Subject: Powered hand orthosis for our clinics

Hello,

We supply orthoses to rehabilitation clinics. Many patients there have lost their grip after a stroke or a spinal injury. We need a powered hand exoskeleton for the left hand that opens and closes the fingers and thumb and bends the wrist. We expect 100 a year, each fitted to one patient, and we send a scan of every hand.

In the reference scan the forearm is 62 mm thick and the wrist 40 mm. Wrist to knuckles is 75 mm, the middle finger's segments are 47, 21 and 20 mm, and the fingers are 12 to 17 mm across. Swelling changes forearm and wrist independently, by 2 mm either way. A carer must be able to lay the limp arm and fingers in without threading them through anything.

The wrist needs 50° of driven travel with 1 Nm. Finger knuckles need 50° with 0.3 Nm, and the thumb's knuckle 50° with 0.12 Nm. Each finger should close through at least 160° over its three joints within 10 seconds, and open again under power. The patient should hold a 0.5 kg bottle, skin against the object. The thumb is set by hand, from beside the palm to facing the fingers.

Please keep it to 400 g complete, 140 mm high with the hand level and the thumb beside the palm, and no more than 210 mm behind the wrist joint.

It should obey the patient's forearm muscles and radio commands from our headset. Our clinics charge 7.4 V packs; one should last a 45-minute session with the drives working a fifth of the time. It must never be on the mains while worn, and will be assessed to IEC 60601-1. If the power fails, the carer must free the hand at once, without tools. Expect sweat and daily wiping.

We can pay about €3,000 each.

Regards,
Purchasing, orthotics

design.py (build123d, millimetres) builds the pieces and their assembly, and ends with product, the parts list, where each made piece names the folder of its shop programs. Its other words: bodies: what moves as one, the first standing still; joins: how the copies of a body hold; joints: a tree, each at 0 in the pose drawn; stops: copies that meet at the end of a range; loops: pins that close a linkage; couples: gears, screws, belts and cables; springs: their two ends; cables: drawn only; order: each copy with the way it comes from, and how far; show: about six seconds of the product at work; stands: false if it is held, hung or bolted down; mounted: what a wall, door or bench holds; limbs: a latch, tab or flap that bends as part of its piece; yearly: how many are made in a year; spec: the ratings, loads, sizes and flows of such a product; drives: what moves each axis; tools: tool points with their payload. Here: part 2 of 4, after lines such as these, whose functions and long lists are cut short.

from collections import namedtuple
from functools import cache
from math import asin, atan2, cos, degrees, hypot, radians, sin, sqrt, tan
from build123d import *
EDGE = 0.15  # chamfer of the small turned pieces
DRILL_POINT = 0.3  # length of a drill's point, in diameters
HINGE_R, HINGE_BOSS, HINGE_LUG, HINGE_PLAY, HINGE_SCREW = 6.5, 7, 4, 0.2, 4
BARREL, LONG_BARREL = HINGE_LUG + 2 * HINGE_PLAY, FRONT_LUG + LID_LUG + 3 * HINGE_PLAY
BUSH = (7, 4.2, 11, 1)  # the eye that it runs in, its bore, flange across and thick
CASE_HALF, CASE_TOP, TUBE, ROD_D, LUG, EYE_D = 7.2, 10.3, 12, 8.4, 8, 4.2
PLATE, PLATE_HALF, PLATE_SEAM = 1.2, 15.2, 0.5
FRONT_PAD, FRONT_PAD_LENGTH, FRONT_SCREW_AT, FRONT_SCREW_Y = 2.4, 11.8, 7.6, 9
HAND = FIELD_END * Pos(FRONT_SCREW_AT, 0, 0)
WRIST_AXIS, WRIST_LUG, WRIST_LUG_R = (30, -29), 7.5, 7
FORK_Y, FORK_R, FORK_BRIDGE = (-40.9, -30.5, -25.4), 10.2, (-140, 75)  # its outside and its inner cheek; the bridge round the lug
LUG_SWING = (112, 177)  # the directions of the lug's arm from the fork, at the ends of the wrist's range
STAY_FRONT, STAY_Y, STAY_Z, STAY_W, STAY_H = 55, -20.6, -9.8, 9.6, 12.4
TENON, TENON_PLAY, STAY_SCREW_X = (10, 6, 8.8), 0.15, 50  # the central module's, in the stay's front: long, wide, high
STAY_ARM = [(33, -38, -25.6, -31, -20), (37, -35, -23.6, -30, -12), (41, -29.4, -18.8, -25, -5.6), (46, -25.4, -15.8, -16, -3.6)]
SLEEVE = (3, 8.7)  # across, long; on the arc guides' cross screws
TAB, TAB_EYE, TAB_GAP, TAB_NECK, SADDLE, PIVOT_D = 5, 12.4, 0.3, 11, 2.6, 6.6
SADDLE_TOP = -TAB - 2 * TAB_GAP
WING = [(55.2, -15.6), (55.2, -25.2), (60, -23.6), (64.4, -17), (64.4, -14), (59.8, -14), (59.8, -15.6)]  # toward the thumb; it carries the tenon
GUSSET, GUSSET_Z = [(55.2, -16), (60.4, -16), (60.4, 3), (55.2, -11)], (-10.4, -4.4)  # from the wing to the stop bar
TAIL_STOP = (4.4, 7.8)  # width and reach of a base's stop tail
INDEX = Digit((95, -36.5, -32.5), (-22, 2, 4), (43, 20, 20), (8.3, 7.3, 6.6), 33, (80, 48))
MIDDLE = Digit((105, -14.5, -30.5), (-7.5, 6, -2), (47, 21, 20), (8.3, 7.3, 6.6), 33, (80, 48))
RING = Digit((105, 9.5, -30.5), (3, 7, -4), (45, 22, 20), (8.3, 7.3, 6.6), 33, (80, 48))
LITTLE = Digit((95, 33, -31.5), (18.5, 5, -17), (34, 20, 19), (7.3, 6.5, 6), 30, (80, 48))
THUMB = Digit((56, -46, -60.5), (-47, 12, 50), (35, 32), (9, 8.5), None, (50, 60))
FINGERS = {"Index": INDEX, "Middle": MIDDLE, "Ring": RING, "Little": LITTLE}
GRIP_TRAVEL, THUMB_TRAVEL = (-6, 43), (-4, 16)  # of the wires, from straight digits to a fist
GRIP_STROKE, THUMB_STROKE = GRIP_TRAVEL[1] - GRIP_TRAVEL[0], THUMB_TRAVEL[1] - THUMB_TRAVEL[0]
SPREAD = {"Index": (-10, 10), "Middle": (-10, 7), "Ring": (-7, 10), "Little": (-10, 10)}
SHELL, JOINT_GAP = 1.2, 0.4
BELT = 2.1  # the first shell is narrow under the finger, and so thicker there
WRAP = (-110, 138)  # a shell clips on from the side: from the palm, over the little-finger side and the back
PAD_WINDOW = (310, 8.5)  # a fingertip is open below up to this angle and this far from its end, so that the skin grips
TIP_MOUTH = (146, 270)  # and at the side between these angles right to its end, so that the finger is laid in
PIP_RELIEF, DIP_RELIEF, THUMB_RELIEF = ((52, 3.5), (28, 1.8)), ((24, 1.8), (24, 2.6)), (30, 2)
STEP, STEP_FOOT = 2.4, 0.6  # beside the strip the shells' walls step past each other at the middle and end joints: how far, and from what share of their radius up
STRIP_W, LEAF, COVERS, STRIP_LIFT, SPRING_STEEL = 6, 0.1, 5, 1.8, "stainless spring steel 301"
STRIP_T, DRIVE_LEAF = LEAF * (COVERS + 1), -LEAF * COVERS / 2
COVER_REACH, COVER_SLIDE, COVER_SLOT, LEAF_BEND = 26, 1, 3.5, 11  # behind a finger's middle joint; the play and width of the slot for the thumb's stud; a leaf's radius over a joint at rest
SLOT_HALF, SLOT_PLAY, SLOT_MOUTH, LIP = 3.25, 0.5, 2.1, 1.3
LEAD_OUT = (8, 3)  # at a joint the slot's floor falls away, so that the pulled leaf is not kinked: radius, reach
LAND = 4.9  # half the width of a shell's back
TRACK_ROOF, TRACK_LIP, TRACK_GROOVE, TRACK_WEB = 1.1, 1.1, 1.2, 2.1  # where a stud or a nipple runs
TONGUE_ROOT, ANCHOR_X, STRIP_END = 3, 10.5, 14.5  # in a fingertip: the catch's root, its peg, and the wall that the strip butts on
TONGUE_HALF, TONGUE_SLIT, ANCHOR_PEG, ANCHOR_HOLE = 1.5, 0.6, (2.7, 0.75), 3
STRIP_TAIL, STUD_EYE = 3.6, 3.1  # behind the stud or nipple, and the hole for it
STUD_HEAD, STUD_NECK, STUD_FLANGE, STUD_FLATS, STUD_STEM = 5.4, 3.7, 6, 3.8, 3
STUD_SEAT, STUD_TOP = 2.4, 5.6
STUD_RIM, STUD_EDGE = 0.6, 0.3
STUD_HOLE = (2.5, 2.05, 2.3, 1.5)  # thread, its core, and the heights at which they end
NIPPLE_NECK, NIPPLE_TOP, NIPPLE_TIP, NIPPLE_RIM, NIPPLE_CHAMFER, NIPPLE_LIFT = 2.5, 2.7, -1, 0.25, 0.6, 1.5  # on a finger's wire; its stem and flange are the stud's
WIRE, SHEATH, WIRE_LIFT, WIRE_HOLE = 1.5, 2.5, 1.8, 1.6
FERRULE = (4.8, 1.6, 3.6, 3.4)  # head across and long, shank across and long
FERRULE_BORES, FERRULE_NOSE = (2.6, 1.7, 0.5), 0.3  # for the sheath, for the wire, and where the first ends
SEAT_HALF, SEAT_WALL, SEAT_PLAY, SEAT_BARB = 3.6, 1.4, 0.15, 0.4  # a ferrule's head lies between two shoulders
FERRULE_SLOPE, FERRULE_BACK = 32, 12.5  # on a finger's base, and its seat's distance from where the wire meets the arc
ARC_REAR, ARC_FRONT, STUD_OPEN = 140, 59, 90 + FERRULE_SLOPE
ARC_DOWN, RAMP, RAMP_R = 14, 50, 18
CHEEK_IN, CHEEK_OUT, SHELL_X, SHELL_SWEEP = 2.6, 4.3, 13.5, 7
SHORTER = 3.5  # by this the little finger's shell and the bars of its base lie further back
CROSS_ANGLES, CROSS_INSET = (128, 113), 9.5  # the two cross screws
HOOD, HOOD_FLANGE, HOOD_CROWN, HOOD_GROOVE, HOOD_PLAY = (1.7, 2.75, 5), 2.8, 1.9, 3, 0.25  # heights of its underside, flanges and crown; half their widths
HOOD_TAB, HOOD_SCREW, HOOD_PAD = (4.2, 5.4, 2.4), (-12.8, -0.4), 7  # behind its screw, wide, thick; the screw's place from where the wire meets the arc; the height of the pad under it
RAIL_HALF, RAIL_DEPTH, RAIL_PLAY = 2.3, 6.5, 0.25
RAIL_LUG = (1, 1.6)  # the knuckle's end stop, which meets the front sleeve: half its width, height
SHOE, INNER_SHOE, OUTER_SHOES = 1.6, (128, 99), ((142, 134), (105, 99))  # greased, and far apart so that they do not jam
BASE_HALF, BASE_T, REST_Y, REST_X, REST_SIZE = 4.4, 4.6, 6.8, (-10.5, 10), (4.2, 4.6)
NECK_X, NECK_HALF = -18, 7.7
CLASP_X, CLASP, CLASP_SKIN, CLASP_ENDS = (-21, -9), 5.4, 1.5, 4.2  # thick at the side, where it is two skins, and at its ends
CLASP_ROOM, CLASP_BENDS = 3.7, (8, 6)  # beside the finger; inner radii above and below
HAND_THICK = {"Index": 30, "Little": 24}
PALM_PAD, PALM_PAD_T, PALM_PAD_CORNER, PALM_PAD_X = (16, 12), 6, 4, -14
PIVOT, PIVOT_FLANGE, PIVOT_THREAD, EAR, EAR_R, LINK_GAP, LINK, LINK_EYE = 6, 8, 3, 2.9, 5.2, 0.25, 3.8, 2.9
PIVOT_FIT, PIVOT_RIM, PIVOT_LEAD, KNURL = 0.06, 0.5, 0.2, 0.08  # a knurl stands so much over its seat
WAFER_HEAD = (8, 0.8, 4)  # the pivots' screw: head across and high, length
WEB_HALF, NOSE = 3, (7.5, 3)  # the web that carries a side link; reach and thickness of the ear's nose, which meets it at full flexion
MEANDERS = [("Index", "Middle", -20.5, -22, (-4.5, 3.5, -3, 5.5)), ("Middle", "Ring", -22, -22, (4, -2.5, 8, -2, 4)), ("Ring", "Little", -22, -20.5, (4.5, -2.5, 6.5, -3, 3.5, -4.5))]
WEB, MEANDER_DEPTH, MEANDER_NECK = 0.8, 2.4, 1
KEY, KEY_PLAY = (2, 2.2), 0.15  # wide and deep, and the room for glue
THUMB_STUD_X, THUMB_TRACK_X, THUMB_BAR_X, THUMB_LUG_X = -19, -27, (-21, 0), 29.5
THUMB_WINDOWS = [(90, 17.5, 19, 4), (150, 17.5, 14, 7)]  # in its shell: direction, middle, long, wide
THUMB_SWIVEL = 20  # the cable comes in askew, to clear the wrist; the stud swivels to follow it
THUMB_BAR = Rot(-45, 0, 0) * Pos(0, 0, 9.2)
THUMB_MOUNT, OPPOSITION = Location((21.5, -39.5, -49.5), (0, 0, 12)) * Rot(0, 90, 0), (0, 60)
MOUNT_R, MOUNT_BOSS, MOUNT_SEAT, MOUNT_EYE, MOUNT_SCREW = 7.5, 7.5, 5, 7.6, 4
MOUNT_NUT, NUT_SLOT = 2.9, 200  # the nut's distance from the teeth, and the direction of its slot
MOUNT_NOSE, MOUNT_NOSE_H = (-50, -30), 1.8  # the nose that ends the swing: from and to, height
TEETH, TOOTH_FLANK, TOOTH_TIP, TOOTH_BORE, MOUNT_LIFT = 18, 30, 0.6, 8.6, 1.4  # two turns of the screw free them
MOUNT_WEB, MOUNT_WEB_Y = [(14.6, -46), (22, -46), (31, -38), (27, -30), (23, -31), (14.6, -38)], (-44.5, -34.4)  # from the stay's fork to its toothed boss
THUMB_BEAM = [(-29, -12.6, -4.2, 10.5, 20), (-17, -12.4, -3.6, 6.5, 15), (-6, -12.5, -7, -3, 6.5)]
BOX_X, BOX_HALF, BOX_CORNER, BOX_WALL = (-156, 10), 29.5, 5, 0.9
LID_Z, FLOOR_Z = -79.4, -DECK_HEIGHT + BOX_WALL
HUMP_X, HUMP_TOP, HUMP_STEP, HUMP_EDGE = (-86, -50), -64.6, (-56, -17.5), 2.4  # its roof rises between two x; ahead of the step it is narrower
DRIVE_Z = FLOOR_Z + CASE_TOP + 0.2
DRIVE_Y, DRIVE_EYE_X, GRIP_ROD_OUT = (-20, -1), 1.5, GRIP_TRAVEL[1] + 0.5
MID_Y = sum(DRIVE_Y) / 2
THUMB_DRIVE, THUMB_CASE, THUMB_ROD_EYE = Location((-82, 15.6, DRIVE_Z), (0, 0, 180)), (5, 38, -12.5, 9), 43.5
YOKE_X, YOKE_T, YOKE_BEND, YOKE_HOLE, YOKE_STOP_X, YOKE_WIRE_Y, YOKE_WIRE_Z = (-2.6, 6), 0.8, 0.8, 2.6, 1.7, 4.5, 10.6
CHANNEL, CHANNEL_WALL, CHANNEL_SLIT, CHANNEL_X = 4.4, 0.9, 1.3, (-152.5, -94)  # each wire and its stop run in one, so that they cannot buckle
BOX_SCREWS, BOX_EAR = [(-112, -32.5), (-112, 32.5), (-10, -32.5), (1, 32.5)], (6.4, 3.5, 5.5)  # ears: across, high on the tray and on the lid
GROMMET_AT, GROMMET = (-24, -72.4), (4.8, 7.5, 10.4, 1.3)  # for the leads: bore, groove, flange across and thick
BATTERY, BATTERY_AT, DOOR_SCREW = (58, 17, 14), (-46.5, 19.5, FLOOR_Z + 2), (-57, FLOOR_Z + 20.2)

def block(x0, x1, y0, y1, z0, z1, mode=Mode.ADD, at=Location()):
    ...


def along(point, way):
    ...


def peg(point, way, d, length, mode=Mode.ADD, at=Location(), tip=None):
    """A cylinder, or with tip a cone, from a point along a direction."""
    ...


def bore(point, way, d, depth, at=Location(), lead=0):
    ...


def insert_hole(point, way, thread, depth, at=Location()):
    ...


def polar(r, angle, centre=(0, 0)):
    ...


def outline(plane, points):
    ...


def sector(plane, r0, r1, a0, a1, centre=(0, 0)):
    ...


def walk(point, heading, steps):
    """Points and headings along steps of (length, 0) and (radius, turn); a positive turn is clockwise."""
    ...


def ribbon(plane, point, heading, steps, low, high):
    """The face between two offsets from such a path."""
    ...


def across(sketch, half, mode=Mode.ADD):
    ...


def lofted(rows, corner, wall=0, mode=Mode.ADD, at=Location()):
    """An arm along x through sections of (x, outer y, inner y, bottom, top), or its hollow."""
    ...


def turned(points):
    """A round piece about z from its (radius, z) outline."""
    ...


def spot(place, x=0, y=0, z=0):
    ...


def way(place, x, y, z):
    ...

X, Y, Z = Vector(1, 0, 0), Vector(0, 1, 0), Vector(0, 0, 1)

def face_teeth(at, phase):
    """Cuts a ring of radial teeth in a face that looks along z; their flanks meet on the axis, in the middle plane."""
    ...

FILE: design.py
def make_stay():
    """A fork on the wrist's axis, a socket for the central module's tenon, and the toothed boss that the thumb is clamped to."""
    (x, z), (outer, cheek, inner), (length, wide, high) = WRIST_AXIS, FORK_Y, TENON
    room = WRIST_LUG_R + 0.4
    with BuildPart() as part:
        lofted([(along_x, STAY_Y - STAY_W / 2, STAY_Y + STAY_W / 2, STAY_Z - STAY_H / 2, STAY_Z + STAY_H / 2) for along_x in (STAY_ARM[-1][0], STAY_FRONT)], 1.5)
        lofted(STAY_ARM, 1.5)
        with BuildSketch(Plane.XZ.offset(-outer)):
            with Locations(WRIST_AXIS):
                Circle(WRIST_LUG_R)
            add(sector(Plane.XY, 1, FORK_R, *FORK_BRIDGE, WRIST_AXIS))
        extrude(amount=inner - outer, dir=Y)
        extrude(outline(Plane.XZ.offset(-MOUNT_WEB_Y[0]), MOUNT_WEB), amount=MOUNT_WEB_Y[1] - MOUNT_WEB_Y[0], dir=Y)
        bore((x, outer, z), -Y, 2 * WRIST_LUG_R + 1, 5)
        bore((0, 0, 0), Z, 2 * MOUNT_R + 2 * MOUNT_NOSE_H + 1, 20, THUMB_MOUNT * Pos(0, 0, -TOOTH_TIP - 0.6))
        peg((0, 0, TOOTH_TIP), -Z, 2 * MOUNT_R, MOUNT_BOSS + TOOTH_TIP, at=THUMB_MOUNT)
        face_teeth(THUMB_MOUNT, 0)
        nose = Plane(THUMB_MOUNT).offset(-MOUNT_SEAT)
        extrude(sector(nose, MOUNT_R - 1, MOUNT_R + MOUNT_NOSE_H, *MOUNT_NOSE), amount=MOUNT_SEAT - 1.5)
        extrude(sector(nose, MOUNT_R + 0.4, MOUNT_R + MOUNT_NOSE_H, *MOUNT_NOSE), amount=MOUNT_SEAT + MOUNT_LIFT + 1.5)
        bore((0, 0, 0), -Z, MOUNT_SCREW + 0.3, MOUNT_BOSS, THUMB_MOUNT)
        bore((0, 0, -MOUNT_SEAT), -Z, 9.6, 6, THUMB_MOUNT)
        with BuildSketch(Plane.XZ.offset(-cheek)):  # the lug and the swing of its arm
            with Locations(WRIST_AXIS):
                Circle(room)
                for angle in LUG_SWING:
                    Rectangle(20, 2 * room - 0.6, angle, (Align.MIN, Align.CENTER))
        extrude(amount=WRIST_LUG + 2 * HINGE_PLAY, mode=Mode.SUBTRACT)
        bore((x, outer, z), Y, BUSH[0], LONG_BARREL)
        insert_hole((x, cheek, z), Y, HINGE_SCREW, inner - cheek)
        block(-length - 0.5, 1, -wide / 2 - TENON_PLAY, wide / 2 + TENON_PLAY, -high / 2 - TENON_PLAY, high / 2 + TENON_PLAY, Mode.SUBTRACT, Pos(STAY_FRONT, STAY_Y, STAY_Z))
        bore((STAY_SCREW_X, STAY_Y - STAY_W / 2, STAY_Z), Y, 2.2, STAY_W)
    return part.part


# ---- where the digits lie ----

def base_place(digit):
    yaw, pitch, roll = digit.attitude
    return Pos(*digit.knuckle) * Rot(0, 0, yaw) * Rot(0, pitch, 0) * Rot(roll, 0, 0)


def stud_turn(digit):
    """The leaf that the two outer joints take up moves the wire's nipple so far along the arc."""
    return sum((r + STRIP_LIFT + DRIVE_LEAF) * angle for r, angle in zip(digit.radii[1:], digit.flexion)) / (track_r(digit) + DRIVE_LEAF)


def knuckle_turn(digit):
    """The rest of the stroke turns the knuckle; the pushed wire lies under the hood's roof."""
    return degrees(GRIP_STROKE / (track_r(digit) + NIPPLE_LIFT + (HOOD_GROOVE - WIRE) / 2)) - stud_turn(digit)


def share(digit):
    """How much of its stroke a digit has made as it is worn."""
    return -THUMB_TRAVEL[0] / THUMB_STROKE if digit is THUMB else -GRIP_TRAVEL[0] / GRIP_STROKE


def worn(digit):
    return [share(digit) * angle for angle in (digit.flexion if digit is THUMB else (knuckle_turn(digit), *digit.flexion))]


def link_places(digit):
    """One place for each link, on the axis of the joint behind it. The backs of the shells lie in line."""
    places = [base_place(digit) * Rot(0, worn(digit)[0], 0)]
    for k, angle in enumerate(worn(digit)[1:]):
        places.append(places[-1] * Pos(digit.lengths[k], 0, digit.radii[k] - digit.radii[k + 1]) * Rot(0, angle, 0))
    return places


def track_r(digit):
    return digit.arc - HOOD[2]


def cross_spots(digit):
    return [polar(digit.arc - CROSS_INSET, angle) for angle in CROSS_ANGLES]


def rail_radii(digit):
    outer = digit.arc - CROSS_INSET - SLEEVE[0] / 2 - RAIL_PLAY
    return outer - RAIL_DEPTH, outer


def base_top(digit):
    return digit.radii[0] + 6.5


def stud_angle(digit):
    return STUD_OPEN - share(digit) * stud_turn(digit)


def stud_place(digit):
    """On the first link, or on the thumb's base; z is the nipple's or the stud's axis, from the slot's middle."""
    if digit is THUMB:
        return Pos(THUMB_STUD_X, 0, digit.radii[0] + STRIP_LIFT) * Rot(0, 0, THUMB_SWIVEL)
    return Rot(0, 90 - stud_angle(digit), 0) * Pos(0, 0, track_r(digit))


def wire_tangent(digit):
    """On a finger's base: where the wire from the ferrule meets the arc."""
    return polar(track_r(digit) + NIPPLE_LIFT, STUD_OPEN)


def hood_seat(digit):
    """On a finger's base: the face that the hood is screwed to."""
    return Pos(wire_tangent(digit)[0] + HOOD_SCREW[0], 0, wire_tangent(digit)[1] + HOOD_SCREW[1])


def ferrule_place(digit):
    """On the base; z runs along the wire, from the ferrule's shoulder, and it goes in from -x."""
    reach = FERRULE[1] + SEAT_PLAY + SEAT_WALL
    if digit is THUMB:
        return Pos(THUMB_TRAVEL[0], 0, 0) * stud_place(digit) * Location((THUMB_TRACK_X - THUMB_STUD_X - THUMB_TRAVEL[0] - reach, 0, WIRE_LIFT), (0, 90, 0)) * Rot(0, 0, -90)
    x, z = polar(-FERRULE_BACK, FERRULE_SLOPE, wire_tangent(digit))
    return Location((x, 0, z), (0, 90 - FERRULE_SLOPE, 0)) * Location((0, 0, -reach), (0, 0, 180))


def meander_place(k):
    """Midway between two bases, y from the one to the other; and the span."""
    first, second, x0, x1, _ = MEANDERS[k]
    a, b = (spot(base_place(FINGERS[name]), x, side * BASE_HALF, base_top(FINGERS[name]) - 2.3) for name, x, side in ((first, x0, 1), (second, x1, -1)))
    forward = way(base_place(FINGERS[first]), 1, 0, 0) + way(base_place(FINGERS[second]), 1, 0, 0)
    up = forward.cross(b - a)
    return Plane((a + b) / 2, x_dir=(b - a).cross(up), z_dir=up).location, (b - a).length


def pivot_place(name):
    return HAND * Pos(0, FRONT_SCREW_Y if name == "Ring" else -FRONT_SCREW_Y, 0)


# ---- central module ----

def make_central_module():
    at = HAND.inverse()
    with BuildPart() as part:
        with BuildSketch(Plane.XY.offset(SADDLE_TOP)):
            with Locations((-3.6, 0)):
                RectangleRounded(12.8, 2 * PLATE_HALF, 1.5)
        extrude(amount=-SADDLE)
        with BuildSketch(Plane(at).offset(STAY_Z - TENON[2] / 2)) as wing:
            Polygon(*WING, align=None)
            fillet(wing.vertices().sort_by(Axis.Y)[1], 3)
        extrude(amount=TENON[2] + 1.4)
        extrude(outline(Plane(at).offset(GUSSET_Z[0]), GUSSET), amount=GUSSET_Z[1] - GUSSET_Z[0], dir=way(at, 0, 0, 1))
        block(-TENON[0], 1, -TENON[1] / 2, TENON[1] / 2, -TENON[2] / 2, TENON[2] / 2, at=at * Pos(STAY_FRONT, STAY_Y, STAY_Z))
        chamfer(part.faces().sort_by(Axis.X)[0].edges(), 0.5)
        bore((STAY_SCREW_X, STAY_Y - STAY_W / 2, STAY_Z), Y, 2.2, STAY_W, at)
        block(-10, -5, -PLATE_HALF, PLATE_HALF, SADDLE_TOP - SADDLE, -0.4)  # the stop bar
        block(-FRONT_SCREW_AT, -5, -PLATE_HALF, PLATE_HALF, -0.4, 0)
        for name in ("Middle", "Ring"):
            pivot = at * pivot_place(name)
            bore((0, 0, SADDLE_TOP), Z, TAB_EYE + 0.6, 1 - SADDLE_TOP, pivot)
            peg((0, 0, SADDLE_TOP - SADDLE), Z, PIVOT_D, SADDLE - SADDLE_TOP - 0.4, at=pivot)
            peg((0, 0, -0.4), Z, PIVOT_D, 0.4, at=pivot, tip=PIVOT_D - 0.8)
            insert_hole((0, 0, 0), -Z, 3, 5, pivot)
            for angle in SPREAD[name]:
                block(-TAIL_STOP[1] - 0.5, -4.5, -TAIL_STOP[0] / 2, TAIL_STOP[0] / 2, SADDLE_TOP, 1, Mode.SUBTRACT, pivot * Rot(0, 0, angle))
    return part.part


# ---- finger bases and meanders ----

def meander(k):
    span, turns = meander_place(k)[1], MEANDERS[k][4]
    first = MEANDER_NECK - span / 2
    pitch, steps = -2 * first / len(turns), []
    for x, to in zip((0, *turns), (*turns, 0)):
        steps += [(abs(to - x), 0), (pitch / 2, -180 if to > x else 180)]
    with BuildPart() as part:
        across(ribbon(Plane.XY, (0, first), 0 if turns[0] > 0 else 180, steps[:-1], -WEB / 2, WEB / 2), MEANDER_DEPTH / 2)
        for side in (-1, 1):
            block(-KEY[0] / 2, KEY[0] / 2, side * (-first - WEB / 2), side * (span / 2 + KEY[1]), -MEANDER_DEPTH / 2, MEANDER_DEPTH / 2)
    return part.part


def make_index_meander():
    return meander(0)


def make_middle_meander():
    return meander(1)


def make_little_meander():
    return meander(2)


def shortening(digit):
    return SHORTER if digit is LITTLE else 0


def rest(digit, side):
    """One of the two rounded bars that lie on the knuckle."""
    with BuildPart() as part:
        block(REST_X[0], REST_X[1] - shortening(digit), side * (REST_Y - REST_SIZE[0] / 2), side * (REST_Y + REST_SIZE[0] / 2), base_top(digit) - REST_SIZE[1] + 0.6, base_top(digit) + 0.6)
        fillet(part.edges() - part.faces().sort_by(Axis.X)[0].edges(), 1.5)
    return part.part


def cheek_tail(digit):
    """The lower edge of an arc guide's tail, from its inner shoe back to its tip."""
    inner, outer = rail_radii(digit)
    return [polar(inner + 0.7, INNER_SHOE[0]), polar(outer + RAIL_PLAY, OUTER_SHOES[0][0] + 0.5), polar(track_r(digit) - TRACK_WEB, ARC_REAR)]


def palm_seat(name):
    """On an outer base: the top of its tongue."""
    digit = FINGERS[name]
    return Pos(PALM_PAD_X - shortening(digit), 0, base_top(digit) - BASE_T - HAND_THICK[name] - PALM_PAD_T)


def clasp(name):
    digit, side, seat = FINGERS[name], (-1 if name == "Index" else 1), palm_seat(name)
    reach, roof, floor = digit.radii[0] + CLASP_ROOM, base_top(digit) - BASE_T, seat.position.Z
    with BuildPart() as part:
        with BuildSketch(Plane.YZ.offset(CLASP_X[0] - shortening(digit))):
            for beside, ends, mode in ((CLASP, CLASP_ENDS, Mode.ADD), (0, 0, Mode.SUBTRACT)):
                with BuildSketch(mode=Mode.PRIVATE) as bow:
                    with Locations((side * (reach + beside) / 2, (roof + floor) / 2)):
                        Rectangle(reach + beside, roof - floor + 2 * ends)
                    for pick, r in zip((-1, 0), CLASP_BENDS):
                        fillet(bow.vertices().group_by(Axis.X)[-(side > 0)].sort_by(Axis.Y)[pick], r + ends)
                add(bow.sketch, mode=mode)
            with Locations((side * (reach + CLASP / 2), (roof + floor + CLASP_BENDS[1] - CLASP_BENDS[0]) / 2)):
                SlotOverall(roof - floor - sum(CLASP_BENDS) + 3, CLASP - 2 * CLASP_SKIN, rotation=90, mode=Mode.SUBTRACT)
        extrude(amount=CLASP_X[1] - CLASP_X[0], dir=X)
        with BuildSketch(Plane(seat)):
            RectangleRounded(*PALM_PAD, PALM_PAD_CORNER)
        extrude(amount=-CLASP_ENDS)
    return part.part


def make_palm_pad():
    return module(*PALM_PAD, PALM_PAD_T, PALM_PAD_CORNER)


def finger_base(name):
    digit = FINGERS[name]
    at, top, ferrule = base_place(digit).inverse(), base_top(digit), ferrule_place(digit)
    (inner, outer), bottom = rail_radii(digit), top - BASE_T
    pivoted = name in ("Middle", "Ring")
    rear = ferrule.position.X - 2.5
    keys = [(at * meander_place(k)[0], -1 if name == first else 1, meander_place(k)[1] / 2) for k, (first, second, *_) in enumerate(MEANDERS) if name in (first, second)]
    with BuildPart() as part:
        with BuildSketch(Plane.XY.offset(bottom)) as plan:
            edge = [(rear, BASE_HALF), (NECK_X, BASE_HALF), (NECK_X + 4, NECK_HALF - 0.6), (REST_X[0], NECK_HALF)]
            Polygon(*((x, -y) for x, y in edge), *edge[::-1], align=None)
            fillet(plan.vertices().group_by(Axis.X)[0], 1)
        extrude(amount=top - bottom)
        for key, side, half in keys:
            block(-2.1, 2.1, side * half, side * (half + 3), -2.2, 2.2, at=key)
        if not pivoted:
            add(clasp(name))
        tail = [(x - 0.3, z - 0.4) for x, z in (polar(inner - RAIL_PLAY - SHOE, INNER_SHOE[0]), *cheek_tail(digit))]
        across(outline(Plane.XZ, [*tail, (tail[-1][0], top + 5), (0, top + 5), (0, tail[0][1])]), CHEEK_OUT + 0.3, Mode.SUBTRACT)
        across(sector(Plane.XZ, outer, outer + 4, OUTER_SHOES[0][1], OUTER_SHOES[0][0] + 1), CHEEK_IN + 0.3, Mode.SUBTRACT)
        for side in (-1, 1):
            add(rest(digit, side))
        tip, root = INNER_SHOE[1] - knuckle_turn(digit), 180 - degrees(asin((bottom + 0.6) / outer))  # in a fist the rail still fills the shoes
        across(sector(Plane.XZ, inner, outer, tip, root), RAIL_HALF)
        stop = CROSS_ANGLES[1] - knuckle_turn(digit) - degrees(SLEEVE[0] / 2 / outer) - 1
        across(sector(Plane.XZ, outer - 1, outer + RAIL_LUG[1], tip + 2, stop), RAIL_LUG[0])
        block(-6, 2.4, -BASE_HALF, BASE_HALF, -FERRULE[3], FERRULE[1] + SEAT_PLAY, at=ferrule)
        ferrule_boss(ferrule)
        block(-HOOD_TAB[0], 2.6, -SEAT_HALF, SEAT_HALF, -HOOD_PAD, 0, at=hood_seat(digit))
        block(-40, -5, -BASE_HALF, BASE_HALF, 0, bottom, Mode.SUBTRACT)
        for key, side, half in keys:
            block(-3, 3, 0, side * half, -3, 3, Mode.SUBTRACT, key)
            block(-KEY[0] / 2 - KEY_PLAY, KEY[0] / 2 + KEY_PLAY, 0, side * (half + KEY[1]), -MEANDER_DEPTH / 2 - KEY_PLAY, MEANDER_DEPTH / 2 + KEY_PLAY, Mode.SUBTRACT, key)
        if pivoted:
            pivot = at * pivot_place(name)
            block(-8, 4.6, -9, 9, -TAB_GAP - TAB - SADDLE - 1, 6, Mode.SUBTRACT, pivot)
            peg((0, 0, -TAB_GAP), -Z, TAB_EYE, TAB, at=pivot)
            neck = [(0, -TAB_GAP), (6.5, -TAB_GAP), (10, -TAB), (10, -TAB - 9), (4.6, -TAB - 9), (4.6, -TAB_GAP - TAB), (0, -TAB_GAP - TAB)]
            across(outline(Plane(pivot * Plane.XZ.location), neck), TAB_NECK / 2)
            block(-TAIL_STOP[1], 0, -TAIL_STOP[0] / 2, TAIL_STOP[0] / 2, -TAB_GAP - TAB, -TAB_GAP, at=pivot)
            bore((0, 0, 0), -Z, PIVOT_D + 0.5, TAB + 1, pivot)
        ferrule_seat(ferrule)
        insert_hole((0, 0, 0), -Z, 2, 3.2, hood_seat(digit))
    return part.part


def ferrule_boss(at):
    block(-2.5, 3.2, -SEAT_HALF, SEAT_HALF, -FERRULE[3], FERRULE[1] + SEAT_PLAY + SEAT_WALL, at=at)


def ferrule_seat(at, deep=14):
    """The ferrule clips in sideways, its head between two shoulders; the wire through the front one locks it there."""
    head, length, shank, behind = FERRULE
    for d, z0, z1, mouth in ((head + 2 * SEAT_PLAY, 0, length + SEAT_PLAY, head / 2 + SEAT_PLAY), (shank + SEAT_PLAY, -behind - 5, 0, shank / 2 - SEAT_BARB)):
        bore((0, 0, z0), Z, d, z1 - z0, at)
        block(-deep, 0, -mouth, mouth, z0, z1, Mode.SUBTRACT, at)
    block(-deep, -shank / 2, -shank / 2 - SEAT_PLAY, shank / 2 + SEAT_PLAY, -behind - 5, 0, Mode.SUBTRACT, at)
    bore((0, 0, length), Z, WIRE + 0.4, SEAT_WALL + 1, at)


def make_index_base():
    return finger_base("Index")


def make_middle_base():
    return finger_base("Middle")


def make_ring_base():
    return finger_base("Ring")


def make_little_base():
    return finger_base("Little")


def hood(digit):
    """Its flanges run under the arc guide's upper lips, and the wire and its nipple in the groove beneath it."""
    (under, flange, crown), (back, wide, thick), r, seat = HOOD, HOOD_TAB, track_r(digit), hood_seat(digit)
    x, z, tangent = seat.position.X, seat.position.Z, wire_tangent(digit)
    with BuildPart() as part:
        across(sector(Plane.XZ, r + under, r + flange, ARC_FRONT + 1, ARC_REAR), HOOD_FLANGE)
        across(sector(Plane.XZ, r + under, r + crown, ARC_FRONT + 1, ARC_REAR - 4), HOOD_CROWN)
        across(outline(Plane.XZ, [polar(r + under + 0.5, ARC_REAR), (x + 2.9, z - 2), (x + 2.9, z + thick), polar(r + crown - 0.05, STUD_OPEN - 11), polar(r + flange, STUD_OPEN)]), HOOD_CROWN)
        with BuildSketch(Plane(seat)):
            with Locations(((3.4 - back) / 2, 0)):
                RectangleRounded(back + 3.4, wide, 1)
            Circle(1.1, mode=Mode.SUBTRACT)
        extrude(amount=thick)
        with BuildSketch(Plane(along((tangent[0], 0, tangent[1]), (cos(radians(FERRULE_SLOPE)), 0, sin(radians(FERRULE_SLOPE)))))) as groove:
            Circle(HOOD_GROOVE / 2)
        revolve(groove.sketch, Axis.Y, STUD_OPEN - ARC_FRONT, mode=Mode.SUBTRACT)
        extrude(groove.sketch, amount=-FERRULE_BACK, mode=Mode.SUBTRACT)
        across(ribbon(Plane.XZ, tangent, 180 + FERRULE_SLOPE, [(FERRULE_BACK, 0)], 0, 3), HOOD_GROOVE / 2, Mode.SUBTRACT)
    return part.part


def make_hood():
    return hood(MIDDLE)


def make_little_hood():
    return hood(LITTLE)


def make_nipple():
    """Silver-soldered on a finger's wire beforehand. Its stem stands in the leaf's hole, and the two slide into the track from behind."""
    over, neck = DRIVE_LEAF + LEAF / 2, NIPPLE_NECK / 2
    with BuildPart() as part:
        add(turned([(0, NIPPLE_TIP), (STUD_STEM / 2 - EDGE, NIPPLE_TIP), (STUD_STEM / 2, NIPPLE_TIP + EDGE), (STUD_STEM / 2, over), (STUD_FLANGE / 2, over), (STUD_FLANGE / 2, NIPPLE_RIM),
                    (neck, NIPPLE_RIM), (neck, NIPPLE_TOP - NIPPLE_CHAMFER), (neck - NIPPLE_CHAMFER, NIPPLE_TOP), (0, NIPPLE_TOP)]))
        bore((-NIPPLE_NECK, 0, NIPPLE_LIFT), X, WIRE_HOLE, 2 * NIPPLE_NECK)
    return part.part


def make_ferrule():
    """The sheath is bonded into its shank beforehand; only the wire passes its head."""
    head, head_length, shank, length = FERRULE
    socket, way_through, floor = FERRULE_BORES
    return turned([(socket / 2, -length), (shank / 2 - EDGE, -length), (shank / 2, EDGE - length), (shank / 2, 0), (head / 2, 0), (head / 2, head_length - FERRULE_NOSE), (head / 2 - FERRULE_NOSE, head_length),
                   (way_through / 2, head_length), (way_through / 2, floor + DRILL_POINT * (socket - way_through)), (socket / 2, floor)])

def make_stud():
    """The thumb's. It drops through the track's mouth into the strip's hole; a quarter turn brings its flange under the lips, and the wire keeps it so."""
    tip, over = -STRIP_T / 2 - STUD_RIM, STRIP_T / 2
    thread, core, thread_end, floor = STUD_HOLE
    with BuildPart() as part:
        add(turned([(0, tip), (STUD_STEM / 2 - STUD_EDGE, tip), (STUD_STEM / 2, tip + STUD_EDGE), (STUD_STEM / 2, over),
                    (STUD_FLANGE / 2, over), (STUD_FLANGE / 2, over + STUD_RIM), (STUD_NECK / 2, over + STUD_RIM), (STUD_NECK / 2, STUD_SEAT), (STUD_HEAD / 2, STUD_SEAT), (STUD_HEAD / 2, STUD_TOP - STUD_EDGE),
                    (STUD_HEAD / 2 - STUD_EDGE, STUD_TOP), (thread / 2, STUD_TOP), (thread / 2, thread_end), (core / 2, thread_end), (core / 2, floor), (0, floor - DRILL_POINT * core)]))
        for side in (-1, 1):
            block(side * STUD_FLATS / 2, side * STUD_FLANGE, -STUD_FLANGE, STUD_FLANGE, 0, over + STUD_RIM + 0.3, Mode.SUBTRACT)
        bore((-STUD_HEAD, 0, WIRE_LIFT), X, WIRE_HOLE, 2 * STUD_HEAD)
    return part.part


# ---- shells ----

def shell_section(r, wrap, land=LAND):
    """Across the finger: an open ring with a raised land for the strip."""
    top = r + STRIP_LIFT + SLOT_PLAY + LIP
    with BuildSketch(Plane.YZ) as sketch:
        foot = polar(r + SHELL - 0.15, 45)
        Polygon((foot[0], foot[1]), (land, top), (-land, top), (-foot[0], foot[1]), (0, 0), align=None)
        fillet(sketch.vertices().group_by(Axis.Y)[-1], 1.4)
        Circle(r + SHELL)
        Circle(r, mode=Mode.SUBTRACT)
        Polygon((0, 0), *(polar(3 * r, wrap[1] + (360 + wrap[0] - wrap[1]) * k / 3) for k in range(4)), align=None, mode=Mode.SUBTRACT)
    return sketch.sketch


def t_slot(point, heading, steps, roof=SLOT_PLAY, floor=SLOT_PLAY):
    across(ribbon(Plane.XZ, point, heading, steps, -floor, roof), SLOT_HALF, Mode.SUBTRACT)
    across(ribbon(Plane.XZ, point, heading, steps, 0, 7), SLOT_MOUTH, Mode.SUBTRACT)


def stem_groove(point, heading, steps):
    across(ribbon(Plane.XZ, point, heading, steps, -TRACK_GROOVE, 0), STUD_STEM / 2 + 0.4, Mode.SUBTRACT)


def lead_out(x, r, end):
    """The slot's floor at a shell's front (1) or rear (-1) end."""
    radius, reach = LEAD_OUT
    across(sector(Plane.XZ, radius, radius + 1.8 * SLOT_PLAY, 90, 90 - end * 22, (x - end * reach, r + STRIP_LIFT - SLOT_PLAY - radius)), SLOT_HALF, Mode.SUBTRACT)


PIVOT_SEAT = EAR - PIVOT_RIM
PIVOT_LENGTH = PIVOT_SEAT + LINK_GAP + LINK_EYE + 0.1


def ear(x, z, r, face, end, flexion):
    """At a shell's front (1) or rear (-1) end: the boss that a pivot sleeve is pressed into from inside, its rib, and the nose that ends the flexion."""
    peg((x, face - EAR - 0.4, z), Y, 2 * EAR_R, EAR + 0.4)
    rib = [(x - end * back, y) for back, y in ((1, r - 2), (1, face), (5, face), (12, r + 0.3), (12, r - 2))]
    across(outline(Plane.XY.offset(z + 0.6), rib), EAR_R - 1.4)
    block(-end, NOSE[0] * end, face - PIVOT_SEAT + 0.4, face, -WEB_HALF - 0.1 - NOSE[1], -WEB_HALF - 0.1, at=Location((x, 0, z), (0, end * flexion, 0)))
    bore((x + end * EAR_R, 0, 0), -X * end, 2 * r - 0.02, EAR_R + 12 if end > 0 else EAR_R + 9)
    bore((x, face - PIVOT_SEAT, z), -Y, PIVOT_FLANGE + 0.4, face - PIVOT_SEAT)
    bore((x, face, z), -Y, PIVOT, PIVOT_SEAT)


def step_tab(r):
    """On a shell's rear end: the piece of its wall that reaches back past the joint."""
    with BuildSketch(Plane.YZ.offset(-STEP)) as tab:
        Circle(r + SHELL + 0.1)
        Circle(r + 0.1, mode=Mode.SUBTRACT)
        with Locations((LAND + JOINT_GAP, STEP_FOOT * r)):
            Rectangle(r, r, align=Align.MIN, mode=Mode.INTERSECT)
    extrude(tab.sketch, amount=STEP + EAR_R, dir=X)


def step_notch(x, r, rise):
    """In a shell's front end, for the next shell's tab; r is that shell's."""
    block(x - STEP - JOINT_GAP, x, LAND, r + 0.5, STEP_FOOT * r + rise - JOINT_GAP, 20, Mode.SUBTRACT)


def relief(x, z, shape, end):
    """A shell's end at a joint, from the back down to the palm."""
    lean, back = shape
    return [(x - end * JOINT_GAP, 20), (x - end * JOINT_GAP, z + 4), (x - end * (JOINT_GAP + back), z), (x - end * (JOINT_GAP + back + 11 * tan(radians(lean))), z - 11)]


def rim(x, r):
    """The bead on a shell's rear edge"""
    extrude(sector(Plane.YZ.offset(x), r + 0.5, r + SHELL + 0.7, 42, 56), amount=1.2, dir=X)


def guide_path(digit):
    """The slot's way from the arc's rear tip, over it and down its front to the first shell's end."""
    start, heading = polar(track_r(digit), ARC_REAR), ARC_REAR - 90
    steps = [(track_r(digit), heading + ARC_DOWN), (0.5, 0), (RAMP_R, RAMP - ARC_DOWN)]
    drop = walk(start, heading, steps)[-1][0][1] - RAMP_R * (1 - cos(radians(RAMP))) - digit.radii[0] - STRIP_LIFT
    steps += [(drop / sin(radians(RAMP)), 0), (RAMP_R, -RAMP)]
    return start, heading, steps + [(digit.lengths[0] - walk(start, heading, steps)[-1][0][0], 0)]


def arc_guide(digit):
    """The first shell, with the two cheeks that carry the strip over the knuckle and ride on the rail."""
    r, length, rise = digit.radii[0], digit.lengths[0], digit.radii[0] - digit.radii[1]
    start, heading, steps = guide_path(digit)
    (inner, outer), top = rail_radii(digit), r + STRIP_LIFT + SLOT_PLAY + LIP
    shoe, shell_x = inner - RAIL_PLAY - SHOE, SHELL_X - shortening(digit)
    corner = polar(digit.arc, ARC_FRONT)
    foot = (corner[0] + (corner[1] - top) / tan(radians(RAMP)), top)
    with BuildPart() as part:
        extrude(shell_section(r, WRAP, LAND + 0.8), amount=length, dir=X)
        extrude(sector(Plane.YZ, r + SHELL / 2, r + BELT, WRAP[0], 10), amount=length, dir=X)
        across(outline(Plane.XZ, [(shell_x, 20), *relief(length, rise, PIP_RELIEF[0], 1), (shell_x + SHELL_SWEEP / 2, rise - 11), (shell_x + SHELL_SWEEP, 2), (shell_x + SHELL_SWEEP - 2, r - 2), (shell_x, r + 0.5)]), 15, Mode.INTERSECT)
        ear(length, rise, r, r + EAR, 1, digit.flexion[0])
        with BuildSketch(Plane.XZ) as cheek:
            with BuildLine():
                ThreePointArc(polar(digit.arc, ARC_REAR), polar(digit.arc, 100), corner)
                Polyline(corner, foot, (foot[0], r + 0.5), (shell_x + 1, r + 0.5), (shell_x + 1, top))
                ThreePointArc((shell_x + 1, top), (shell_x - 1, top + 5), (shell_x - 6.5, top + 6.6))
                Line((shell_x - 6.5, top + 6.6), polar(shoe, INNER_SHOE[1] - 4))
                ThreePointArc(*(polar(shoe, a) for a in (INNER_SHOE[1] - 4, sum(INNER_SHOE) / 2, INNER_SHOE[0])))
                Polyline(polar(shoe, INNER_SHOE[0]), *cheek_tail(digit), polar(digit.arc, ARC_REAR))
            make_face()
            fillet(cheek.vertices().sort_by_distance((*corner, 0))[0], 2.5)
        extrude(amount=CHEEK_OUT, both=True)
        across(ribbon(Plane.XZ, *walk(start, heading, steps)[4], steps[4:5], -1, SLOT_PLAY + LIP), CHEEK_OUT)
        with BuildSketch(Plane.XZ):
            Circle(track_r(digit) - TRACK_WEB)
            Polygon((-40, 0), (shell_x + 6, 0), (shell_x + 6, top + 4), (shell_x - 8, 40), (-40, 40), align=None, mode=Mode.INTERSECT)
        extrude(amount=CHEEK_IN, both=True, mode=Mode.SUBTRACT)
        across(ribbon(Plane.XZ, *walk(start, heading, steps)[2], steps[2:4], -SLOT_PLAY - LIP, 0), CHEEK_IN + 0.2)
        across(sector(Plane.XZ, shoe, shoe + SHOE, *INNER_SHOE), CHEEK_IN)
        for angles in OUTER_SHOES:
            across(sector(Plane.XZ, outer + RAIL_PLAY, outer + (3.6 if angles[0] > CROSS_ANGLES[0] else 7), *angles), CHEEK_IN)
        across(sector(Plane.XZ, outer, outer + RAIL_LUG[1] + RAIL_PLAY, OUTER_SHOES[1][1] - 1, ARC_REAR + 10), RAIL_LUG[0] + RAIL_PLAY, Mode.SUBTRACT)
        step_notch(length, digit.radii[1], rise)
        t_slot(start, heading, steps)
        lead_out(length, r, 1)
        stem_groove(start, heading, steps[:1])
        across(sector(Plane.XZ, track_r(digit) + HOOD[0] - HOOD_PLAY, track_r(digit) + HOOD[1] + HOOD_PLAY, ARC_FRONT - 12, ARC_REAR + 1), HOOD_FLANGE + HOOD_PLAY, Mode.SUBTRACT)
        for x, z in cross_spots(digit):
            bore((x, -CHEEK_OUT, z), Y, SLEEVE[0], 2 * CHEEK_OUT)
    return part.part


def side_link(length, rise, y):
    r = EAR_R + 0.3
    with BuildPart() as part:
        with BuildSketch(Plane.XZ.offset(-y)):
            with BuildLine():
                ThreePointArc((-3, 0.6 - r), (-r - 2, 0), (-3, r - 0.6))
                ThreePointArc((-3, r - 0.6), (length * 0.3, r + 0.5), (length + 0.6, rise + r))
                ThreePointArc((length + 0.6, rise + r), (length + r, rise), (length + 0.6, rise - r))
                ThreePointArc((length + 0.6, rise - r), (length * 0.3, -r - 0.3), (-3, 0.6 - r))
            make_face()
        extrude(amount=LINK, dir=Y)
        fillet(part.faces().sort_by(Axis.Y)[-1].edges(), 0.7)
    return part.part


def middle_shell(length, r, r_next, face, wrap, reliefs, stepped):
    """A shell between two joints, with the side link that holds both pivots."""
    rise, link_y = r - r_next, face + LINK_GAP
    with BuildPart() as part:
        extrude(shell_section(r, wrap), amount=length, dir=X)
        rim(JOINT_GAP, r)
        across(outline(Plane.XZ, [*relief(0, 0, reliefs[0], -1)[::-1], *relief(length, rise, reliefs[1], 1)]), 15, Mode.INTERSECT)
        across(outline(Plane.XZ.offset(-(r + link_y + 0.8) / 2), [(4, -WEB_HALF), (length - NOSE[0] - 1, -WEB_HALF), (length - NOSE[0] - 1, rise - WEB_HALF), (length - 4, rise - WEB_HALF), (length - 4, WEB_HALF + 0.5), (4, WEB_HALF + 0.5)]), (link_y - r + 0.2) / 2)
        for x, z in ((0, 0), (length, rise)):
            bore((x, 0, z), Y, 2 * EAR_R + 1, link_y + 1)
        add(side_link(length, rise, link_y))
        for x, z in ((0, 0), (length, rise)):
            bore((x, link_y, z), Y, PIVOT, LINK)
            bore((x, link_y + LINK_EYE, z), Y, WAFER_HEAD[0] + 0.4, LINK)
        if stepped:
            step_tab(r)
            step_notch(length, r_next, rise)
        t_slot((0, r + STRIP_LIFT), 0, [(length, 0)])
        lead_out(0, r, -1)
        lead_out(length, r, 1)
    return part.part


def dome(r, length, nose, z=0):
    """A cylinder along x with a rounded nose."""
    with BuildPart() as part:
        with BuildSketch(Plane.XY.offset(z)):
            with Locations((length - nose, 0)):
                Ellipse(nose, r)
            with Locations(((length - nose - 20) / 2, 0)):
                Rectangle(length - nose + 20, 2 * r)
            split(bisect_by=Plane.XZ)
        revolve(axis=Axis((0, 0, z), X))
    return part.part


def thimble(length, r, shape):
    """A fingertip. The strip butts on the slot's end, and its hole snaps over a ramped peg on a tongue, which a pull bends further in."""
    floor, (d, high) = r + STRIP_LIFT - STRIP_T / 2, ANCHOR_PEG
    with BuildPart() as part:
        with BuildSketch(Plane.YZ):
            Circle(r + SHELL)
            top, foot = r + STRIP_LIFT + SLOT_PLAY + LIP, polar(r + SHELL - 0.15, 45)
            Polygon((foot[0], foot[1]), (LAND, top), (-LAND, top), (-foot[0], foot[1]), (0, 0), align=None)
        extrude(amount=length + 1)
        add(dome(r + 3.4, length, 10.5, 1.2), mode=Mode.INTERSECT)
        add(dome(r, length - 1.8, 9), mode=Mode.SUBTRACT)
        across(outline(Plane.XZ, [*relief(0, 0, shape, -1)[::-1], (length + 1, 20), (length + 1, -11)]), 15, Mode.INTERSECT)
        extrude(sector(Plane.YZ, 1, r + 4, *TIP_MOUTH), amount=length + 1, dir=X, mode=Mode.SUBTRACT)
        t_slot((0, r + STRIP_LIFT), 0, [(STRIP_END, 0)], floor=STRIP_T / 2)
        lead_out(0, r + SLOT_PLAY - STRIP_T / 2, -1)
        with BuildSketch(Plane.XY.offset(floor)):
            with Locations((TONGUE_ROOT, 0)):
                reach = ANCHOR_X + d / 2 + 0.2 - TONGUE_ROOT
                Rectangle(reach + TONGUE_SLIT, 2 * (TONGUE_HALF + TONGUE_SLIT), align=(Align.MIN, Align.CENTER))
                Rectangle(reach, 2 * TONGUE_HALF, align=(Align.MIN, Align.CENTER), mode=Mode.SUBTRACT)
        extrude(amount=-3, mode=Mode.SUBTRACT)
        peg((ANCHOR_X, 0, floor), Z, d, high)
        across(outline(Plane.XZ, [(ANCHOR_X - d / 2 - 0.2, floor), (ANCHOR_X + 0.6, floor + high), (ANCHOR_X - d / 2 - 0.2, floor + high)]), d / 2 + 0.1, Mode.SUBTRACT)
    return part.part


def tip_shell(digit):
    length, r = digit.lengths[2], digit.radii[2]
    with BuildPart() as part:
        add(thimble(length, r, DIP_RELIEF[1]))
        extrude(sector(Plane.YZ, r - 2, r + 4, TIP_MOUTH[1] - 10, PAD_WINDOW[0]), amount=length - PAD_WINDOW[1], dir=X, mode=Mode.SUBTRACT)
        ear(0, 0, r, digit.radii[0] + EAR, -1, digit.flexion[1])
        step_tab(r)
    return part.part


def finger_middle_shell(digit):
    return middle_shell(digit.lengths[1], *digit.radii[1:], digit.radii[0] + EAR, WRAP, (PIP_RELIEF[1], DIP_RELIEF[0]), True)


def make_index_arc_guide():
    return arc_guide(INDEX)


def make_middle_arc_guide():
    return arc_guide(MIDDLE)


def make_ring_arc_guide():
    return arc_guide(RING)


def make_little_arc_guide():
    return arc_guide(LITTLE)


def make_index_shell():
    return finger_middle_shell(INDEX)


def make_middle_shell():
    return finger_middle_shell(MIDDLE)


def make_ring_shell():
    return finger_middle_shell(RING)


def make_little_shell():
    return finger_middle_shell(LITTLE)


def make_tip_shell():
    return tip_shell(MIDDLE)


def make_little_tip_shell():
    return tip_shell(LITTLE)


def make_pivot_sleeve():
    """Its knurled seat is pressed into an ear; the side link runs on its thinner end. It is tapped through."""
    press, run, hole = (PIVOT + KNURL) / 2, (PIVOT - PIVOT_FIT) / 2, PIVOT_THREAD / 2
    return turned([(hole, -PIVOT_RIM), (PIVOT_FLANGE / 2, -PIVOT_RIM), (PIVOT_FLANGE / 2, 0), (press, 0), (press, PIVOT_SEAT - PIVOT_LEAD), (run, PIVOT_SEAT), (run, PIVOT_LENGTH - EDGE), (run - EDGE, PIVOT_LENGTH), (hole, PIVOT_LENGTH)])


# ---- thumb: the fingers' shells mirrored, so that its side link lies under it ----

THUMB_FACE = THUMB.radii[0] + EAR + 0.6
THUMB_WRAP = (-95, 116)


def make_thumb_base():
    r, height, ferrule = THUMB.radii[0], THUMB.radii[0] + STRIP_LIFT, ferrule_place(THUMB)
    mount, track = base_place(THUMB).inverse() * THUMB_MOUNT, ((THUMB_TRACK_X, height), 0, [(-THUMB_TRACK_X, 0)])
    with BuildPart() as part:
        extrude(shell_section(r, (-28, 116)), amount=-13, dir=X)
        across(outline(Plane.XZ, [(-13, 20), *relief(0, 0, THUMB_RELIEF, 1), (-13, -11)]), 15, Mode.INTERSECT)
        ear(0, 0, r, THUMB_FACE, 1, THUMB.flexion[0])
        mirror(about=Plane.XZ, mode=Mode.REPLACE)
        block(THUMB_TRACK_X - 2, -JOINT_GAP, -CHEEK_OUT - 0.3, CHEEK_OUT + 0.3, height - TRACK_WEB - 0.2, height + TRACK_ROOF + TRACK_LIP)
        with BuildSketch(Plane(THUMB_BAR)):
            with Locations((sum(THUMB_BAR_X) / 2, 0.6)):
                RectangleRounded(THUMB_BAR_X[1] - THUMB_BAR_X[0], 6.6, 2.6)
            with Locations((THUMB_BAR_X[1] - 7.5, 0.8)):
                SlotOverall(9, 2, mode=Mode.SUBTRACT)
        extrude(amount=2)
        block(THUMB_BAR_X[0], -12.5, -5, 3, -1.5, 2.2, at=THUMB_BAR)
        lofted(THUMB_BEAM, 2)
        bore((0, 0, 0), -X, 2 * r - 0.02, 3 - THUMB_TRACK_X)
        ferrule_boss(ferrule)
        bore((0, 0, 1.5), -Z, 2 * (MOUNT_R + MOUNT_NOSE_H) + 1, 10, mount)
        peg((0, 0, -TOOTH_TIP), Z, 2 * MOUNT_R, MOUNT_EYE + TOOTH_TIP, at=mount)
        face_teeth(mount * Rot(180, 0, 0), 0.5)
        for start in (MOUNT_NOSE[1] - OPPOSITION[0], MOUNT_NOSE[0] - OPPOSITION[1] - 18):
            extrude(sector(Plane(mount).offset(1.3), MOUNT_R - 1, MOUNT_R + MOUNT_NOSE_H, start, start + 18), amount=2.4)
        bore((0, 0, 0), Z, MOUNT_SCREW + 0.3, MOUNT_EYE - 1, mount)
        with BuildSketch(Plane(mount * Rot(0, 0, NUT_SLOT)).offset(MOUNT_NUT)) as slot:
            RegularPolygon(NUTS[MOUNT_SCREW][0] / 2 + 0.1, 6, major_radius=False)
            Rectangle(MOUNT_R + 1, NUTS[MOUNT_SCREW][0] + 0.2, align=(Align.MIN, Align.CENTER))
        extrude(slot.sketch, amount=NUTS[MOUNT_SCREW][1] + 0.2, mode=Mode.SUBTRACT)
        t_slot(*track, roof=TRACK_ROOF)
        stem_groove(*track)
        lead_out(0, r, 1)
        ferrule_seat(ferrule, 7)
        bore((0, 0, FERRULE[1]), Z, WIRE + 1.2, 9, ferrule)
    return part.part


def make_thumb_shell():
    with BuildPart() as part:
        add(middle_shell(THUMB.lengths[0], *THUMB.radii, THUMB_FACE, THUMB_WRAP, (THUMB_RELIEF, THUMB_RELIEF), False))
        mirror(about=Plane.XZ, mode=Mode.REPLACE)
        for angle, x, length, wide in THUMB_WINDOWS:
            with BuildSketch(Plane(Rot(angle, 0, 0)).offset(THUMB.radii[0] - 2)) as window:
                with Locations((x, 0)):
                    SlotOverall(length, wide)
            extrude(window.sketch, amount=12, mode=Mode.SUBTRACT)
        with BuildSketch(Plane(Rot(-38, 0, 0)).offset(THUMB.radii[0] + 0.2)):
            with Locations((THUMB_LUG_X, 0)):
                RectangleRounded(8.5, 5.6, 1)
        extrude(amount=2.2)
        with BuildSketch(Plane(Rot(-38, 0, 0)).offset(THUMB.radii[0] + 1.8)):
            with Locations((THUMB_LUG_X + 0.5, 0.3)):
                RectangleRounded(5, 2.6, 0.6)
        extrude(amount=1, mode=Mode.SUBTRACT)
    return part.part


def make_thumb_cap():
    length, r = THUMB.lengths[1], THUMB.radii[1]
    with BuildPart() as part:
        add(thimble(length, r, THUMB_RELIEF))
        extrude(sector(Plane.YZ.offset(13), r - 2, r + 4, 230, 340), amount=length - 13 - PAD_WINDOW[1], dir=X, mode=Mode.SUBTRACT)
        ear(0, 0, r, THUMB_FACE, -1, THUMB.flexion[1])
        mirror(about=Plane.XZ, mode=Mode.REPLACE)
        with BuildSketch(Plane.XZ.offset(LAND)):  # the thumb lies open from the side
            with Locations((0, -6)):
                RectangleRounded(2 * (length - 9), 2 * (r + 5.2), 8)
        extrude(amount=20, dir=Y, mode=Mode.SUBTRACT)
        block(STRIP_END + 1.6, length - 9, -15, 15, r + 1.4, 20, Mode.SUBTRACT)
    return part.part


# ---- strips: the leaves are cut flat and never set; they are drawn as they lie in their slots ----

def leaf_path(digit, lift=DRIVE_LEAF):
    """From a leaf's rear end to its front end, on the first link or the thumb's base."""
    if digit is THUMB:
        start, heading, steps = (THUMB_STUD_X - STRIP_TAIL, digit.radii[0] + STRIP_LIFT), 0, [(STRIP_TAIL - THUMB_STUD_X, 0)]
        joints = zip(digit.radii, worn(digit), (digit.lengths[0], STRIP_END))
    else:
        angle = stud_angle(digit) + degrees(STRIP_TAIL / (track_r(digit) + lift))
        start, heading = polar(track_r(digit), angle), angle - 90
        steps = [(track_r(digit), heading + ARC_DOWN), *guide_path(digit)[2][1:]]
        joints = zip(digit.radii[1:], worn(digit)[1:], (digit.lengths[1], STRIP_END))
    for r, flexion, length in joints:
        early = (LEAF_BEND - r - STRIP_LIFT) * tan(radians(flexion / 2))
        steps[-1:] = [(steps[-1][0] - early, 0), (LEAF_BEND, flexion), (length - early, 0)]
    return polar(lift, heading + 90, start), heading, [(size + lift * turn / abs(turn), turn) if turn else (size, 0) for size, turn in steps]


def step_length(size, turn):
    return size * radians(abs(turn)) if turn else size


def cover_path(digit):
    """The lowest cover's. The thumb's reach back to its stud, a finger's end behind its middle joint."""
    start, heading, steps = leaf_path(digit, DRIVE_LEAF + LEAF)
    surplus = 0 if digit is THUMB else sum(step_length(*step) for step in steps[:-4]) - COVER_REACH
    while surplus > 0:
        (size, turn), kept = steps[0], max(0, 1 - surplus / step_length(*steps[0]))
        gone, left = ((size, turn * part) if turn else (size * part, 0) for part in (1 - kept, kept))
        (start, heading), surplus = walk(start, heading, [gone])[1], surplus - step_length(size, turn)
        steps = [left] * (kept > 0) + steps[1:]
    return start, heading, steps


def leaf(path):
    (x, z), heading = walk(*path)[-1]
    with BuildPart() as part:
        across(ribbon(Plane.XZ, *path, -LEAF / 2, LEAF / 2), STRIP_W / 2)
        bore((ANCHOR_X - STRIP_END, 0, -1), Z, ANCHOR_HOLE, 2, Pos(x, 0, z) * Rot(0, -heading, 0))
    return part.part


def strip(digit):
    """The leaf that drives."""
    with BuildPart() as part:
        add(leaf(leaf_path(digit)))
        bore((0, 0, -1), Z, STUD_EYE, 2, stud_place(digit))
    return part.part


def make_index_strip():
    return strip(INDEX)


def make_middle_strip():
    return strip(MIDDLE)


def make_ring_strip():
    return strip(RING)


def make_little_strip():
    return strip(LITTLE)


def make_thumb_strip():
    return strip(THUMB)


def make_index_cover():
    return leaf(cover_path(INDEX))


def make_middle_cover():
    return leaf(cover_path(MIDDLE))


def make_ring_cover():
    return leaf(cover_path(RING))


def make_little_cover():
    return leaf(cover_path(LITTLE))


def make_thumb_cover():
    """Its slot lets it slide on the stud as the thumb bends."""
    with BuildPart() as part:
        add(leaf(cover_path(THUMB)))
        with BuildSketch(Plane.XY.offset(THUMB.radii[0] + STRIP_LIFT)):
            with Locations((THUMB_STUD_X - COVER_SLIDE / 2, 0)):
                SlotCenterToCenter(COVER_SLIDE, COVER_SLOT)
        extrude(amount=1, both=True, mode=Mode.SUBTRACT)
    return part.part


# ---- drive box ----

def box_outline(z, inset=0):
    with BuildSketch(Plane.XY.offset(z)) as sketch:
        with Locations((sum(BOX_X) / 2, 0)):
            RectangleRounded(BOX_X[1] - BOX_X[0] - 2 * inset, 2 * (BOX_HALF - inset), BOX_CORNER - inset)
    return sketch.sketch


def tub(inset):
    with BuildPart() as part:
        extrude(box_outline(LID_Z, inset), amount=LID_Z - FLOOR_Z + BOX_WALL - inset, dir=-Z)
        fillet(part.faces().sort_by(Axis.Z)[0].edges(), 3 - inset)
    return part.part


def hump(inset, foot):
    """The lid's roof over the board and the sheaths. Sweat runs off it, as all its openings are in upright walls."""
    (rear, ridge), (step_x, step_y), half, front, low = HUMP_X, HUMP_STEP, BOX_HALF - inset, BOX_X[1] - inset, LID_Z - 6
    with BuildPart() as part:
        with BuildSketch(Plane.XY.offset(low)) as plan:
            Polygon((rear + inset, -half), (step_x - inset, -half), (step_x - inset, step_y + inset), (front, step_y + inset), (front, half), (rear + inset, half), align=None)
            fillet(plan.vertices(), BOX_CORNER - inset)
        extrude(amount=HUMP_TOP - low)
        across(outline(Plane.XZ, [(rear - 1, low), (rear - 1, LID_Z + 4 - inset), (ridge, HUMP_TOP - inset), (front + 1, HUMP_TOP - inset), (front + 1, low)]), BOX_HALF + 1, Mode.INTERSECT)
        roof = [face for face in part.faces() if face.normal_at().Z > 0.5]
        fillet([e for face in roof for e in face.edges() if abs(e.center().X - ridge) > 0.01], HUMP_EDGE - inset)
        split(bisect_by=Plane.XY.offset(foot))
    return part.part


def box_ears(z0, z1):
    for x, y in BOX_SCREWS:
        peg((x, y, z0), Z, BOX_EAR[0], z1 - z0)
        block(x - BOX_EAR[0] / 2, x + BOX_EAR[0] / 2, y, y / abs(y) * (BOX_HALF - 0.6), z0, z1)


CHEEK, WIRE_Z = LUG / 2 + 0.15, DRIVE_Z + YOKE_WIRE_Z
BLOCK = Pos(CHANNEL_X[1], MID_Y, WIRE_Z - CHANNEL / 2 - CHANNEL_WALL)
# The box's ferrules, their heads toward the yokes
ANCHORS = {name: Location((CHANNEL_X[1] + SEAT_WALL + SEAT_PLAY + FERRULE[1], y + side * YOKE_WIRE_Y, WIRE_Z), (0, 0, 180)) * Rot(0, 90, 0) for name, y, side in (
    ("Index", DRIVE_Y[1], 1), ("Middle", DRIVE_Y[1], -1), ("Ring", DRIVE_Y[0], 1), ("Little", DRIVE_Y[0], -1), ("Thumb", THUMB_DRIVE.position.Y, -1))}
PINS = [along((DRIVE_EYE_X, -BOX_HALF, DRIVE_Z), -Y), along((THUMB_DRIVE.position.X, BOX_HALF, DRIVE_Z), Y)]
DOOR = Pos(BATTERY_AT[0], BOX_HALF, BATTERY_AT[2])
GROMMET_PLACE = along((GROMMET_AT[0], HUMP_STEP[1], GROMMET_AT[1]), Y)
